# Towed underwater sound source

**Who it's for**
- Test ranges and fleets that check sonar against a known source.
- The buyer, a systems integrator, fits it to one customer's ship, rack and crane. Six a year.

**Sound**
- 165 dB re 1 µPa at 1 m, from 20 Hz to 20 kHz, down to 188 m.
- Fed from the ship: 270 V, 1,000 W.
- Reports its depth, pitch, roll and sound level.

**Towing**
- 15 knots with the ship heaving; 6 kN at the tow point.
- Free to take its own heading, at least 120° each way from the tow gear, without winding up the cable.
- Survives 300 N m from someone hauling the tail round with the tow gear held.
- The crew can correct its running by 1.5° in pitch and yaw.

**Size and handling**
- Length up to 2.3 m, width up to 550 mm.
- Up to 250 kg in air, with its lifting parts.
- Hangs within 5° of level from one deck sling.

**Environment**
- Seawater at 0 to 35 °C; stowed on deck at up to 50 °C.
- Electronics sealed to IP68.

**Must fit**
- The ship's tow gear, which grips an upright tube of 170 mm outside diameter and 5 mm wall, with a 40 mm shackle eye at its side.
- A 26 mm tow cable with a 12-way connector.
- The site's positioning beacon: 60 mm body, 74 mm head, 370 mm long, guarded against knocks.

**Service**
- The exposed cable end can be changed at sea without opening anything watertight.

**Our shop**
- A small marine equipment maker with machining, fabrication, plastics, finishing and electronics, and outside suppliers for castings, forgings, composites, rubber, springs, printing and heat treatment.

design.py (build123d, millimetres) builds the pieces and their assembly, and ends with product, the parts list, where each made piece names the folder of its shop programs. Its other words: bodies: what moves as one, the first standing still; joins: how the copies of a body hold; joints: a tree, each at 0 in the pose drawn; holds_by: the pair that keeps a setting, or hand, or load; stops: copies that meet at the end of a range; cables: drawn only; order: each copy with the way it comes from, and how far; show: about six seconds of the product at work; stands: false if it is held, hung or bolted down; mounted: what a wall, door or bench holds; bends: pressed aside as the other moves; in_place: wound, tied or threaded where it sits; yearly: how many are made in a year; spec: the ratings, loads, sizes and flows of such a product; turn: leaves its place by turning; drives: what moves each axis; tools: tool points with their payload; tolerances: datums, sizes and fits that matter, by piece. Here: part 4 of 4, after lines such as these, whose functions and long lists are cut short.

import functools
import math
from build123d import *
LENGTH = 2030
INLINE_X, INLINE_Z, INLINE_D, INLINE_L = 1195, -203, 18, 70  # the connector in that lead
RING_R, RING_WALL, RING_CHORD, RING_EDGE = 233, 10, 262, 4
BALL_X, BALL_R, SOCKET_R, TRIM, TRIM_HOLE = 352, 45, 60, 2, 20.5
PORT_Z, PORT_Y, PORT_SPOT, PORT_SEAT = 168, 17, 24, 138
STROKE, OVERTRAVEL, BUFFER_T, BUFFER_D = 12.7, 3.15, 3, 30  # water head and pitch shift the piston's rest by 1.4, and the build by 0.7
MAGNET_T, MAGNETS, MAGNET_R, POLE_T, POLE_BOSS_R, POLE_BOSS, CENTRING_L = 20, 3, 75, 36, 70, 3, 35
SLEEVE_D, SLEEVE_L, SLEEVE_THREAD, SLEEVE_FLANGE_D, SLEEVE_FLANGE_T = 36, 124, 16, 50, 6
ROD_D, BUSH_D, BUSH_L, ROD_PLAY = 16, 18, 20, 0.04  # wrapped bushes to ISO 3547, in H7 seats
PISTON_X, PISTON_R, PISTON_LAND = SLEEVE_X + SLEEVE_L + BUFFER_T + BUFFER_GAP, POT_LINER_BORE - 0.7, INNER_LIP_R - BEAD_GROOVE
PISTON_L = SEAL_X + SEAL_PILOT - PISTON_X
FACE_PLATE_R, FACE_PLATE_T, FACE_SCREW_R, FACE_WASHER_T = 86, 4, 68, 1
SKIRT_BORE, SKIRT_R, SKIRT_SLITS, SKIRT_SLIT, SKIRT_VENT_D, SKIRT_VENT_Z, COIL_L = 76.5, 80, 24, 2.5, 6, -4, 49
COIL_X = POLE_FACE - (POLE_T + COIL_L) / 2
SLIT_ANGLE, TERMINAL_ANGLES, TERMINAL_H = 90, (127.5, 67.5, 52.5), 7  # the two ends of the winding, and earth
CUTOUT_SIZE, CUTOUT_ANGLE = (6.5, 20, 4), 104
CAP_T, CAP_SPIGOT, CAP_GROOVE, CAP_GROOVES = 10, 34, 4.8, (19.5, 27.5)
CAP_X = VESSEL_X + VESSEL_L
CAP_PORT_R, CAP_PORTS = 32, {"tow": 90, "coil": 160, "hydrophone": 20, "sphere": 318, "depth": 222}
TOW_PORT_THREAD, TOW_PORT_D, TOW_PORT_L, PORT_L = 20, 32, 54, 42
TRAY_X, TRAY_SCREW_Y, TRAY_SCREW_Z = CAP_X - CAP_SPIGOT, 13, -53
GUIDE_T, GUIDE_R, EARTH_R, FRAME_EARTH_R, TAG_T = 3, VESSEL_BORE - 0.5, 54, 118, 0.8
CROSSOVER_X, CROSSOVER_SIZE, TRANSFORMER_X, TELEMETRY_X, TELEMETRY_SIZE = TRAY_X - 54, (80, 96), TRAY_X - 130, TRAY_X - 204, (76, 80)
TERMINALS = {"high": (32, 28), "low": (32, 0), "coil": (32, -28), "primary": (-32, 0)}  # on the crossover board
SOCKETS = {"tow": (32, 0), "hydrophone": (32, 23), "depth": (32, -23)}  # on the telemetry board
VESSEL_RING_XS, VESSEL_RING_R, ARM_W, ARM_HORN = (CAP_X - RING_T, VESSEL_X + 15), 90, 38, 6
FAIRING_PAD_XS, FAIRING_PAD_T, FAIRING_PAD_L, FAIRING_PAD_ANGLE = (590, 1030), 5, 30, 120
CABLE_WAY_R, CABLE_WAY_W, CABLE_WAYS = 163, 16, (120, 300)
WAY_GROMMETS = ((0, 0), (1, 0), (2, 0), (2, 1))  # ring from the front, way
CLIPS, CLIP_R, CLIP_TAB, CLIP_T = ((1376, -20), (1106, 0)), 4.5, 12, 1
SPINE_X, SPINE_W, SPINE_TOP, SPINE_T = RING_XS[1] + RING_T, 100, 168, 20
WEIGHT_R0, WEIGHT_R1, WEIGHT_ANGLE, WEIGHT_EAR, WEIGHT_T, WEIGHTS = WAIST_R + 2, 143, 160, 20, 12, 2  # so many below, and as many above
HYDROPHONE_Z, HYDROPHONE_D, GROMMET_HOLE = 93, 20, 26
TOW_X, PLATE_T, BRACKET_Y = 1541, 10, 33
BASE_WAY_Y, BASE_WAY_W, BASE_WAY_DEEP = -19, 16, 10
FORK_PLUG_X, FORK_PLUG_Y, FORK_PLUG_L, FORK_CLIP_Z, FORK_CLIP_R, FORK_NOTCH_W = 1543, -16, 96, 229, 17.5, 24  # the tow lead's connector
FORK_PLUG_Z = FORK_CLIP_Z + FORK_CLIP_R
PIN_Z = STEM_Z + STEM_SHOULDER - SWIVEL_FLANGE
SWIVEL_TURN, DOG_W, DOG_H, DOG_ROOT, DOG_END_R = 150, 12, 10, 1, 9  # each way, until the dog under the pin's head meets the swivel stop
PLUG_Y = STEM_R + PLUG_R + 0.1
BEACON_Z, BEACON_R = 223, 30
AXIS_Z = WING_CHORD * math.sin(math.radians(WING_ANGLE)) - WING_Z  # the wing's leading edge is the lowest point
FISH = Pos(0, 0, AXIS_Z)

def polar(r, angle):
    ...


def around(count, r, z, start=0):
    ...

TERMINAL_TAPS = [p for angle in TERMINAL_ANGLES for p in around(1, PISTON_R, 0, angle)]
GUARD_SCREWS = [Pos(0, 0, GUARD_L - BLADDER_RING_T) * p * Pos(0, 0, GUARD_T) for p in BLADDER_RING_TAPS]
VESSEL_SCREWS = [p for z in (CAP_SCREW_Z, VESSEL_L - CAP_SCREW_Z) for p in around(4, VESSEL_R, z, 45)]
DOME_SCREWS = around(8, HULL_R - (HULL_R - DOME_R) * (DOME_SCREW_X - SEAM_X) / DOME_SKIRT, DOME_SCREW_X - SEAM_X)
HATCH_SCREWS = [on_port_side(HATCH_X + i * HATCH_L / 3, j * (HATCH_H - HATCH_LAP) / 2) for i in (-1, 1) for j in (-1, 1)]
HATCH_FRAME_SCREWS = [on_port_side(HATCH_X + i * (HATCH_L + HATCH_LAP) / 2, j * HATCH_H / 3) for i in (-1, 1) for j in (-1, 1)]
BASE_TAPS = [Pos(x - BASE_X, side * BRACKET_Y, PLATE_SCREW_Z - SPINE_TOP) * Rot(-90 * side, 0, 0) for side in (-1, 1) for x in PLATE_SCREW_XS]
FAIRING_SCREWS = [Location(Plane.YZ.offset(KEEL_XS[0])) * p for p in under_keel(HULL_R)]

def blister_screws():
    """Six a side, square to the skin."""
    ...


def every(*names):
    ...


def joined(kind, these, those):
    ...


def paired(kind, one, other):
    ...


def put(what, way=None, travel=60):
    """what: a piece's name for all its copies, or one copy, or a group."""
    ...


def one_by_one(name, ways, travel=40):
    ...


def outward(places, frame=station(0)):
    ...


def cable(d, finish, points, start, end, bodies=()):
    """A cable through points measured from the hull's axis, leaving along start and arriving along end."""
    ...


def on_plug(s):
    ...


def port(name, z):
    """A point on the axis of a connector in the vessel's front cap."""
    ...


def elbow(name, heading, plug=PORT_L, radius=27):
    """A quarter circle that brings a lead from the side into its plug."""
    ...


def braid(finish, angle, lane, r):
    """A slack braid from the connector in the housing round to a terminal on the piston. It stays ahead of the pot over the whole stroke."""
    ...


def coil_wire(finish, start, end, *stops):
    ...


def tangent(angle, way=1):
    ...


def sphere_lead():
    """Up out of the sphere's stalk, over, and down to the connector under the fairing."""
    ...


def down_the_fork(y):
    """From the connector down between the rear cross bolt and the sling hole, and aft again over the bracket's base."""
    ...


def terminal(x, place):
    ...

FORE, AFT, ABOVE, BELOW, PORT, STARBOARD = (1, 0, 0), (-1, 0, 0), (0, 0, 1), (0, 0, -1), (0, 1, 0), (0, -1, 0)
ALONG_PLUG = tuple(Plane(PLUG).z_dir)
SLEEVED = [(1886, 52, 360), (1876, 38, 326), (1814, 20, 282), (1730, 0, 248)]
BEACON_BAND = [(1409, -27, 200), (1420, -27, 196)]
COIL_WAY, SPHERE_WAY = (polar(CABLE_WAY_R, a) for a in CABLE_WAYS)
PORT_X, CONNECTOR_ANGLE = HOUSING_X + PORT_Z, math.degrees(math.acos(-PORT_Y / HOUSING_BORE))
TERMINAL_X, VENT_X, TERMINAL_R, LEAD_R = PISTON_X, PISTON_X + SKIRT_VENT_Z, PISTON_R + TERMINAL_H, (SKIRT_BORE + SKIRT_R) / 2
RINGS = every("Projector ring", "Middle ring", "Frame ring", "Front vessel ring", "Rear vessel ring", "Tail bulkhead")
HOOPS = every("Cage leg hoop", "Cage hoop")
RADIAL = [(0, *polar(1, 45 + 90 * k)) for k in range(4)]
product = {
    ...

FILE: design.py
    "joins": [
        # TIG welds
        *joined("weld", every("Longeron"), RINGS), *joined("weld", ["Spine-1", "Frame shell-1"], RINGS[:2]), *joined("weld", ["Saddle plate-1", "Frame shell-2"], RINGS[1:3]),
        *joined("weld", every("Nose bar"), ["Projector ring-1", "Nose band-1"]), ["Guard end-1", "Bladder guard-1", "weld"],
        *joined("weld", every("Bracket plate"), ["Bracket base-1"]), *joined("weld", every("Tow cheek"), ["Lower flange-1"]), ["Tow stem-1", "Upper flange-1", "weld"],
        *joined("weld", ["Link tube-1"], ["Link foot-1", "Link web-1", "Link eye-1"]), *joined("weld", every("Depressor foot"), ["Depressor-1"]),
        *joined("weld", [*HOOPS, "Cage stay-1"], ["Cage low rail-1", "Cage top rail-1"]),
        # Methacrylate in tail and dome, polyimide varnish on the winding, heat-cured epoxy for 180 C in the magnet circuit and under the primed buffers, and contact cement on other rubber
        *joined("glue", every("Vane bond"), ["Tail ring-1", "Tail hub-1"]), *joined("glue", every("Dome bond"), ["Nose dome-1"]), *paired("glue", "Dome bond", "Dome band"),
        *joined("glue", ["Voice coil-1"], ["Piston-1", "Thermal cutout-1"]), *joined("glue", ["Centring ring-1", "Pot liner-1"], ["Magnet pot-1"]),
        ["Magnet-1", "Magnet pot-1", "glue"], ["Magnet-2", "Magnet-1", "glue"], ["Magnet-3", "Magnet-2", "glue"], ["Pole plate-1", "Magnet-3", "glue"],
        ["Shorting sleeve-1", "Pole plate-1", "glue"], ["Tray guide-1", "Board tray-1", "glue"], *paired("glue", "Beacon liner", "Beacon strap"),
        *[[grommet, RINGS[ring], "glue"] for grommet, (ring, _) in zip(every("Way grommet"), WAY_GROMMETS)],
        *joined("glue", every("Buffer"), ["Guide sleeve-1"]), ["Band cushion-1", "Nose band-1", "glue"],
        *[[pad, f"Longeron-{k % 4 + 1}", "glue"] for k, pad in enumerate(every("Fairing pad"))],
        *joined("press", every("Guide bush"), ["Guide sleeve-1"]), ["Swivel bush-1", "Tow stem-1", "press"], ["Roll pin-1", "Tail collar-1", "press"],
        *joined("press", every("Standoff"), ["Board tray-1"]), ["Hydrophone-1", "Hydrophone grommet-1", "press"], ["Stay foot-1", "Cage stay-1", "press"],
        ["Sphere connector-1", "Blister frame-1", "press"], ["Fork clip-1", "Fork connector-1", "clamp"],
        *joined("tie", ["Lashing-1"], ["Tow stem-1", "Cable plug-1"]), *joined("tie", ["Beacon lanyard-1"], ["Cage low rail-1", "Cage top rail-1"]),
    ],
    "joints": [
        # The swivel stops short of half a turn, so the slack loop of cable that is lashed to the stem can't wind up round the link
        {"name": "tow swivel", "type": "hinge", "on": "link", "moves": "fish", "at": [TOW_X, 0, AXIS_Z + PIN_Z], "axis": [0, 0, 1], "range": [-SWIVEL_TURN, SWIVEL_TURN], "holds_by": "load"},
        {"name": "diaphragm", "type": "slide", "on": "fish", "moves": "piston", "at": [PISTON_X, 0, AXIS_Z], "axis": [1, 0, 0], "range": [-STROKE / 2, STROKE / 2]},
        {"name": "tail trim", "type": "ball", "on": "fish", "moves": "tail", "at": [BALL_X, 0, AXIS_Z], "axis": [1, 0, 0],
         "range": {"tilt": [-TRIM, TRIM], "lean": [-TRIM, TRIM], "turn": [-0.9, 0.9]}, "holds_by": ["Trim washer-1", "Trim socket-1"]},
    ],
    "stops": [{"joint": "tow swivel", "at": side * SWIVEL_TURN, "between": ["Swivel stop-1", "Swivel pin-1"]} for side in (-1, 1)],

    "bends": [["Roll seal-1", "Piston-1"], ["Roll seal-1", "Face plate-1"]],  # its inner rim is clamped between the two and goes with them while the roll unrolls
    # 142 N/A over the whole band, and 8 A with the winding at 180 C. The coil has 23 ohm at 20 Hz and 89 at 1.7 kHz, where 270 V give 440 N; the sphere takes over above.
    # The rated 165 dB take 800 N at 20 Hz and 400 N from 400 Hz up; between 60 and 300 Hz, round the dome's resonance, 1000 W give up to 4 dB less.
    # The air stiffens with depth, as in any bladder-compensated source: the rating holds from 20 Hz down to 90 m, and from 40 Hz at 188 m
    "drives": [{"joint": "diaphragm", "by": ["Magnet pot-1", "Voice coil-1"], "rated": 1100, "peak": 1600, "speed": 800, "brake": False}],
    "tools": [{"on": "Face plate-1", "at": [PISTON_X + PISTON_L + FACE_PLATE_T, 0, AXIS_Z], "payload_kg": 8}],  # the water that moves with the diaphragm and through the dome's slots
    # Rails, all from the ship through 11 cores of the tow cable. The rack splits the band between two current-limited amplifiers, fuses each rail, and has the stop button that cuts both:
    #   low drive, to 270 V, 8 A and 1000 W, 10 A fuse in the rack: tow lead, snubber on the crossover board, coil lead, two braids, self-resetting thermal cut-out, voice coil
    #   high drive, to 270 V and 0.6 A, 0.8 A fuse in the rack: tow lead, damping resistor on the crossover board, transformer, then 540 V by the sphere lead
    #   24 V, 0.2 A, 0.5 A fuse in the rack: tow lead, with a branch that charges the beacon; telemetry board, which makes 5 V for the depth sensor and 3.3 V for controller, tilt sensor and preamplifier
    #   RS-485 pair, clamped by a TVS array at its socket, and hydrophone pair: telemetry board, tow lead
    #   earth: tow lead to a stud in the front cap; from further studs to the frame, and by the coil lead's third core to the housing and, on a third braid, the piston
    # The 6.5 tow lead has seven elements of 1.6 under 0.8 of polyurethane, all in thin-wall 600 V ETFE: three cores of 1 mm2 for low drive and earth (2.2 W/m at 8 A),
    # three twisted pairs of 0.14 mm2 for high drive, 24 V and RS-485, and a screened pair of 0.05 mm2 for the hydrophone.
    # Every lead but the braids, the coil's wires and the earth wires is a sheathed cable that holds its own return
    "cables": [
        cable(26, "black rubber", [on_plug(-148), (1382, PLUG_Y, 484), (1297, PLUG_Y, 522), (1233, PLUG_Y, 569), (1181, PLUG_Y, 625), (1120, PLUG_Y, 750), (1122, PLUG_Y, 878)],
              [-v for v in ALONG_PLUG], (0.25, 0, 1)),
        cable(6.5, "#c9c6cf rubber", [on_plug(238), (1879, 61, 374), *SLEEVED, (1660, -12, 235), (1633, FORK_PLUG_Y, 234), (FORK_PLUG_X + FORK_PLUG_L / 2, FORK_PLUG_Y, FORK_PLUG_Z)], ALONG_PLUG, AFT),
        cable(8, "#d8c46a rubber", SLEEVED, (0.2, -0.3, -1), (-1, -0.2, -0.28)),
        cable(6.5, "black rubber", [*down_the_fork(-18), (1434, BASE_WAY_Y, 189), (1423, BASE_WAY_Y, 180.5), (1411, -20, 174.5), *[(x + dx, y, SPINE_TOP + CLIP_R) for x, y in CLIPS for dx in (24, 0, -24)],
                                    (1055, 0, 171.5), (1015, 0, 167), (982, 0, 157), (956, 0, 120), *elbow("tow", 90, TOW_PORT_L)], AFT, AFT),
        cable(6, "#4a4c52 rubber", [*down_the_fork(-27), (1437, -27, 194), *reversed(BEACON_BAND), (1396, -26, 207), (1384, -22, 215), (1377, -12, BEACON_Z - 2)], (-1, -0.3, 0), (-0.3, 1, 0.3)),
        cable(7.5, "#9db4dc rubber", BEACON_BAND, (1, 0, -0.45), (1, 0, -0.2)),
        cable(7, "black rubber", [(PORT_X - 26, -PORT_Y, PORT_SEAT + 21), (1825, -28, 158), (1780, -66, 148), *[(x, *COIL_WAY) for x in (1745, 1720, 1100, 1070)], (979, *polar(156, 122)),
                                  (944, *polar(120, 130)), *elbow("coil", 125)], AFT, AFT),
        cable(6, "black rubber", sphere_lead(), ABOVE, AFT),
        cable(6, "black rubber", [(INLINE_X, 0, INLINE_Z), (1176, 3, -196), (1160, 18, -177), (1143, 46, -156), (1124, 73, -144), *[(x, *SPHERE_WAY) for x in (1100, 1070)], (979, *polar(156, 302)),
                                  (944, *polar(120, 310)), *elbow("sphere", 303)], AFT, AFT),
        cable(4, "black rubber", [(VESSEL_RING_XS[1] + 16, 0, HYDROPHONE_Z), (790, 10, 97), (865, 20, 96), (910, 45, 75), (938, 44, 36), port("hydrophone", PORT_L)], FORE, AFT),
        *[cable(2.5, "green-yellow rubber", [port(name, -20), port(name, -40), (TRAY_X - 2, *polar(EARTH_R - 12, CAP_PORTS[name]))], AFT, (0, *polar(1, CAP_PORTS[name]))) for name in ("tow", "coil")],
        cable(3, "green-yellow rubber", [(CAP_X + CAP_T + 2, EARTH_R, -12), (884, 50, -34), (888, 54, -54), (880, 64, -64), (CAP_X + 2, *polar(FRAME_EARTH_R - 12, -45))], BELOW, (-0.5, 0.6, -0.6)),
        braid("red rubber", TERMINAL_ANGLES[0], -2, 103), braid("black rubber", TERMINAL_ANGLES[1], -2, 102), braid("green-yellow rubber", TERMINAL_ANGLES[2], 3, 105),
        coil_wire("red rubber", tangent(TERMINAL_ANGLES[0], -1), AFT, (TERMINAL_X, TERMINAL_R - 1, TERMINAL_ANGLES[0]), (TERMINAL_X + 1, 90, 115), (TERMINAL_X + 1, 89, 100), (VENT_X + 2, 88.5, 91.5),
                  (COIL_X + COIL_L - 1, 85, SLIT_ANGLE)),
        coil_wire("black rubber", tangent(TERMINAL_ANGLES[1]), tangent(CUTOUT_ANGLE), (TERMINAL_X, TERMINAL_R - 1, TERMINAL_ANGLES[1]), (TERMINAL_X + 1, 90, 78), (VENT_X + 2, 89, 88), (VENT_X, 83, 89.5),
                  *[(x, LEAD_R, SLIT_ANGLE) for x in (COIL_X + COIL_L, COIL_X + COIL_L - 8, COIL_X + 8, COIL_X + 1)], (COIL_X - 2.5, 81, 93), (COIL_X - 2, 84, CUTOUT_ANGLE - 7)),
        coil_wire("black rubber", tangent(CUTOUT_ANGLE), FORE, (COIL_X - 2, 84, CUTOUT_ANGLE + 7), (COIL_X - 4, 83, CUTOUT_ANGLE + 18), (COIL_X - 5, 83, CUTOUT_ANGLE + 30), (COIL_X, 83, CUTOUT_ANGLE + 36)),
        *[cable(d, "black rubber", [port("tow", -20), terminal(CROSSOVER_X, TERMINALS[name])], AFT, AFT) for d, name in ((4.5, "low"), (4, "high"))],
        cable(4.5, "black rubber", [port("coil", -20), terminal(CROSSOVER_X, TERMINALS["coil"])], AFT, AFT),
        cable(4, "grey rubber", [terminal(CROSSOVER_X, TERMINALS["primary"]), (TRANSFORMER_X + 30, 0, -12)], AFT, AFT),
        cable(4, "grey rubber", [(TRANSFORMER_X + 15, 15, 5), (722, 17, 22), (744, 22, 30), (814, 28, 10), (839, 24, -15), port("sphere", -20)], ABOVE, FORE),
        cable(4, "grey rubber", [port("tow", -20), (804, 0, 34), (694, 0, 28), (662, 0, 12), terminal(TELEMETRY_X, SOCKETS["tow"])], AFT, BELOW),
        cable(4, "grey rubber", [port("hydrophone", -20), (804, 34, 28), (694, 30, 24), (662, 24, 10), terminal(TELEMETRY_X, SOCKETS["hydrophone"])], AFT, BELOW),
        cable(4, "grey rubber", [port("depth", -24), (830, -29, -12), (805, -36, 18), (694, -30, 24), (662, -24, 10), terminal(TELEMETRY_X, SOCKETS["depth"])], AFT, BELOW),
    ],
    "order": [
        put("Projector ring"), put("Frame shell-1", AFT), put("Spine", ABOVE), put("Middle ring", AFT), put("Frame shell-2", AFT), put("Frame ring", AFT), put("Saddle plate", ABOVE),
        put("Longeron-1", RADIAL[0]), *[put(ring, RADIAL[2], 320) for ring in RINGS[3:]], *[put(f"Longeron-{k + 1}", RADIAL[k]) for k in (1, 2, 3)],
        put("Nose bar", FORE), put("Nose band", FORE), {"put": ["Band cushion-1"], "in_place": "wound"}, *one_by_one("Fairing pad", RADIAL * len(FAIRING_PAD_XS), 20),
        *one_by_one("Way grommet", [(0, *polar(1, CABLE_WAYS[way])) for _, way in WAY_GROMMETS], 30), put("Cable clip", ABOVE), put("Clip screw", ABOVE),
        put("Hydrophone grommet", FORE, 30), put("Hydrophone", FORE, 80),
        {"group": "vessel", "steps": [
            put("Vessel tube"),
            {"group": "rear cap", "steps": [put("Rear cap"), put("Cap O-ring-3", FORE, 30), put("Cap O-ring-4", FORE, 20)]}, put("@rear cap", AFT),
            {"group": "electronics", "steps": [
                put("Front cap"), put("Cap O-ring-1", AFT, 30), put("Cap O-ring-2", AFT, 20), put("Depth sensor", FORE),
                *[put(f"{name} port", FORE) for name in ("Coil", "Hydrophone", "Sphere", "Tow")], *[put(f"Earth {part}-{k}", AFT) for k in (1, 2) for part in ("tag", "screw")],
                {"group": "tray", "steps": [put("Board tray"), put("Standoff", BELOW, 15), put("Crossover board", ABOVE), put("Telemetry board", ABOVE), put("Board screw", ABOVE),
                                            put("Transformer", ABOVE), put("Transformer screw", ABOVE), put("Transformer nut", BELOW), put("Tray guide", AFT)]},
                put("@tray", AFT), put("Tray screw", AFT, 20)]},
            put("@electronics", FORE, 300), *one_by_one("Cap screw", outward(VESSEL_SCREWS))]},
        put("@vessel", FORE, 1400), put("Vessel screw", FORE, 30), *[put(f"Earth {part}-{k}", FORE, 20) for k in (3, 4) for part in ("tag", "screw")],
        {"group": "projector", "steps": [
            put("Projector housing"),
            # The magnets go in unmagnetised, and the guide sleeve draws the stack home while the epoxy is wet; the finished circuit is magnetised
            {"group": "motor", "steps": [
                put("Magnet pot"), put("Centring ring", FORE, 110), put("Pot liner", FORE, 70), *one_by_one("Magnet", [FORE] * MAGNETS, 110), put("Shorting sleeve", FORE, 70),
                {"group": "pole", "steps": [put("Guide sleeve"), *one_by_one("Guide bush", [FORE, AFT]), put("Pole plate", AFT, 140)]}, put("@pole", FORE, 140), *one_by_one("Buffer", [FORE, AFT]),
                {"group": "moving coil", "steps": [put("Piston"), {"put": ["Voice coil-1"], "in_place": "wound"}, put("Thermal cutout", AFT, 20), *one_by_one("Coil terminal", outward(TERMINAL_TAPS), 20),
                                                   put("Earth terminal", outward(TERMINAL_TAPS)[2], 20), put("Guide rod", AFT, 80)]},
                put("@moving coil", FORE, 190), put("Stop plate", AFT), put("Stop nut", AFT),
                {"group": "bulkhead", "steps": [put("Motor bulkhead"), put("Projector mount", FORE), put("Bulkhead O-ring", FORE, 30)]}, put("@bulkhead", AFT), put("Pot screw", AFT)]},
            put("@motor", AFT, 230), put("Coil connector", ABOVE), put("Air valve", ABOVE),
            put("Roll seal", FORE), put("Face plate", FORE), put("Face seal", FORE), put("Face screw", FORE), put("Seal ring", FORE), put("Seal screw", FORE), put("Bladder core", AFT), put("Core screw", AFT),
            {"group": "bladder", "steps": [put("Bladder ring"), {"put": ["Bladder-1"], "in_place": "threaded"}]}, put("@bladder", AFT), put("Bulkhead screw", AFT),
            {"group": "guard", "steps": [put("Bladder guard"), put("Guard end", AFT)]}, put("@guard", AFT, 760), *one_by_one("Guard screw", outward(GUARD_SCREWS))]},
        put("@projector", FORE, 950), put("Mount screw", FORE, 220),
        # Anodes, trim weights and the air valve are serviced with only the dome off
        *one_by_one("Anode", [PORT, STARBOARD]), *one_by_one("Anode screw", [PORT, STARBOARD]), *one_by_one("Trim weight", [BELOW] * WEIGHTS + [ABOVE] * WEIGHTS, 180), put("Weight screw", FORE, 70),
        {"group": "fairing", "steps": [put("Hull fairing"), {"put": ["Hatch frame-1"], "path": [[0, -80, 0], [1000, 0, 0]]}, *one_by_one("Hatch frame screw", outward(HATCH_FRAME_SCREWS, FISH))]},
        put("@fairing", AFT, 1500), put("Hatch cover", PORT), *one_by_one("Hatch screw", outward(HATCH_SCREWS, FISH)),
        *[step for name in ("Fairing washer", "Fairing screw") for step in one_by_one(name, outward(FAIRING_SCREWS, FISH))], put("Tail flange", AFT), put("Tail screw", AFT),
        {"group": "collar", "steps": [put("Tail collar"), put("Roll pin", AFT)]}, put("@collar", AFT),
        *one_by_one("Collar nut", outward(around(8, 1, 0))), put("Collar screw", AFT),
        {"group": "tail", "steps": [put("Tail hub"), put("Trim socket", FORE), put("Socket screw", FORE), put("Tail ring", AFT, 280), {"put": every("Vane bond"), "in_place": "poured"}]},
        put("@tail", AFT), put("Trim washer", AFT, 300), put("Trim bolt", AFT, 340),
        {"group": "nose", "steps": [put("Nose dome"), put("Dome band", AFT, 30), {"put": every("Dome bond"), "in_place": "poured"}]},
        put("@nose", FORE, 120), *one_by_one("Dome screw", outward(DOME_SCREWS)),
        {"group": "sphere", "steps": [put("Blister frame"), put("Sphere projector", BELOW), put("Sphere nut", ABOVE), put("Sphere connector", AFT, 45)]},
        put("@sphere", BELOW), put("Keel washer", BELOW), put("Keel screw", BELOW),
        put("Blister", BELOW, 200), *one_by_one("Blister screw", outward(blister_screws(), FISH)),
        put("Depressor pad", BELOW), put("Depressor post", BELOW, 130),
        {"group": "wing", "steps": [put("Depressor"), put("Depressor foot", ABOVE)]}, put("@wing", BELOW), put("Depressor screw", BELOW, 140),
        {"group": "bracket", "steps": [put("Bracket base"), *one_by_one("Bracket plate", [STARBOARD, PORT]), *one_by_one("Plate screw", outward(BASE_TAPS, FISH))]},
        put("@bracket", ABOVE), put("Bracket screw", ABOVE, 100),
        put("Rear saddle", ABOVE), put("Front saddle", ABOVE), {"put": every("Beacon body", "Beacon head", "Beacon transducer"), "from": list(ABOVE), "travel": 60},
        {"group": "rear strap", "steps": [put("Beacon strap-1"), put("Beacon liner-1", BELOW)]}, put("@rear strap", ABOVE),
        {"group": "front strap", "steps": [put("Beacon strap-2"), put("Beacon liner-2", BELOW)]}, put("@front strap", ABOVE), put("Strap screw", ABOVE, 70),
        {"group": "cage", "steps": [put("Cage low rail"), {"put": HOOPS, "from": list(ABOVE), "travel": 60}, put("Cage top rail", ABOVE), put("Cage stay", AFT), put("Stay foot", BELOW, 15)]},
        put("@cage", ABOVE, 90), *one_by_one("Leg screw", [STARBOARD, STARBOARD, PORT, PORT]), put("Rail screw", ABOVE), {"put": ["Beacon lanyard-1"], "in_place": "tied"},
        put("Bolt spacer", ABOVE), {"group": "tow lead", "steps": [put("Fork connector"), put("Fork clip", FORE)]}, put("@tow lead", ABOVE), put("Fork clip screw", ABOVE),
        {"group": "fork", "steps": [put("Lower flange"), put("Tow cheek", BELOW)]}, put("@fork", ABOVE, 80), put("Cheek shim", FORE, 160),
        *one_by_one("Cross washer", [STARBOARD, STARBOARD, PORT, PORT]), put("Cross bolt", STARBOARD, 150), put("Cross nut", PORT), put("Flange pad", ABOVE),
        {"group": "swivel", "steps": [put("Upper flange"), put("Tow stem", ABOVE), put("Swivel bush", BELOW, 130), put("Swivel pin", BELOW, 310),
                                      put("Swivel stop", BELOW, 20), put("Swivel stop screw", BELOW, 20)]},
        put("@swivel", ABOVE), put("Flange washer", ABOVE), put("Flange bolt", ABOVE, 80),
        {"group": "link", "steps": [put("Link tube"), put("Link web", BELOW, 100), put("Link foot", BELOW), put("Link eye", FORE)]},
        # The link goes on with its eye forward and the swivel midway between its stops
        put("@link", ABOVE, 170), put("Pin washer", ABOVE, 180), put("Pin nut", ABOVE, 180), put("Split pin", FORE, 48),
        {"put": every("Cable plug", "Coupling ring", "Lead socket", "Lead gland"), "from": list(PORT), "travel": 120}, {"put": ["Lashing-1"], "in_place": "tied"},
    ],
    "show": [
        {"move": {"tail trim.tilt": TRIM}, "seconds": 0.5}, {"move": {"tail trim.tilt": 0}, "seconds": 0.4},
        {"move": {"tow swivel": 40, "diaphragm": STROKE / 2}, "seconds": 1.2}, {"move": {"tow swivel": 10, "diaphragm": -STROKE / 2}, "seconds": 0.9},
        {"move": {"tow swivel": -25, "diaphragm": STROKE / 2}, "seconds": 1}, {"move": {"tow swivel": 8, "diaphragm": -STROKE / 2}, "seconds": 1},
        {"move": {"tow swivel": 0, "diaphragm": 0}, "seconds": 0.8},
    ],
    "tolerances": {"Guide sleeve": {"features": [{"at": [0, 0, z], "size": "H7"} for z in (BUSH_L / 2, SLEEVE_L - BUSH_L / 2)]}},
    "stands": False,
    "mounted": ["Link tube-1"],  # the link goes on upward and hangs free from a crane or the tow cable
    "spec": {
        "size": [LENGTH, 2 * RING_R, None],
        "grams": 185000 + 38000,
        "volts": 270, "watts": 1000, "ip": 68,
        "loads": [{"on": "Depressor-1", "newtons": 400, "way": [0, 0, -1]}, {"on": "Spine-1", "newtons": 6000, "way": [-0.6, 0, -0.8]},
                  {"on": "Tail ring-1", "newtons": 1500, "way": [0, 0, -1]},  # at 15 knots, with the ship heaving
                  {"joint": "tow swivel", "newton_metres": 300}],  # on its stop: a hand on the tail, with the link held
    },
}
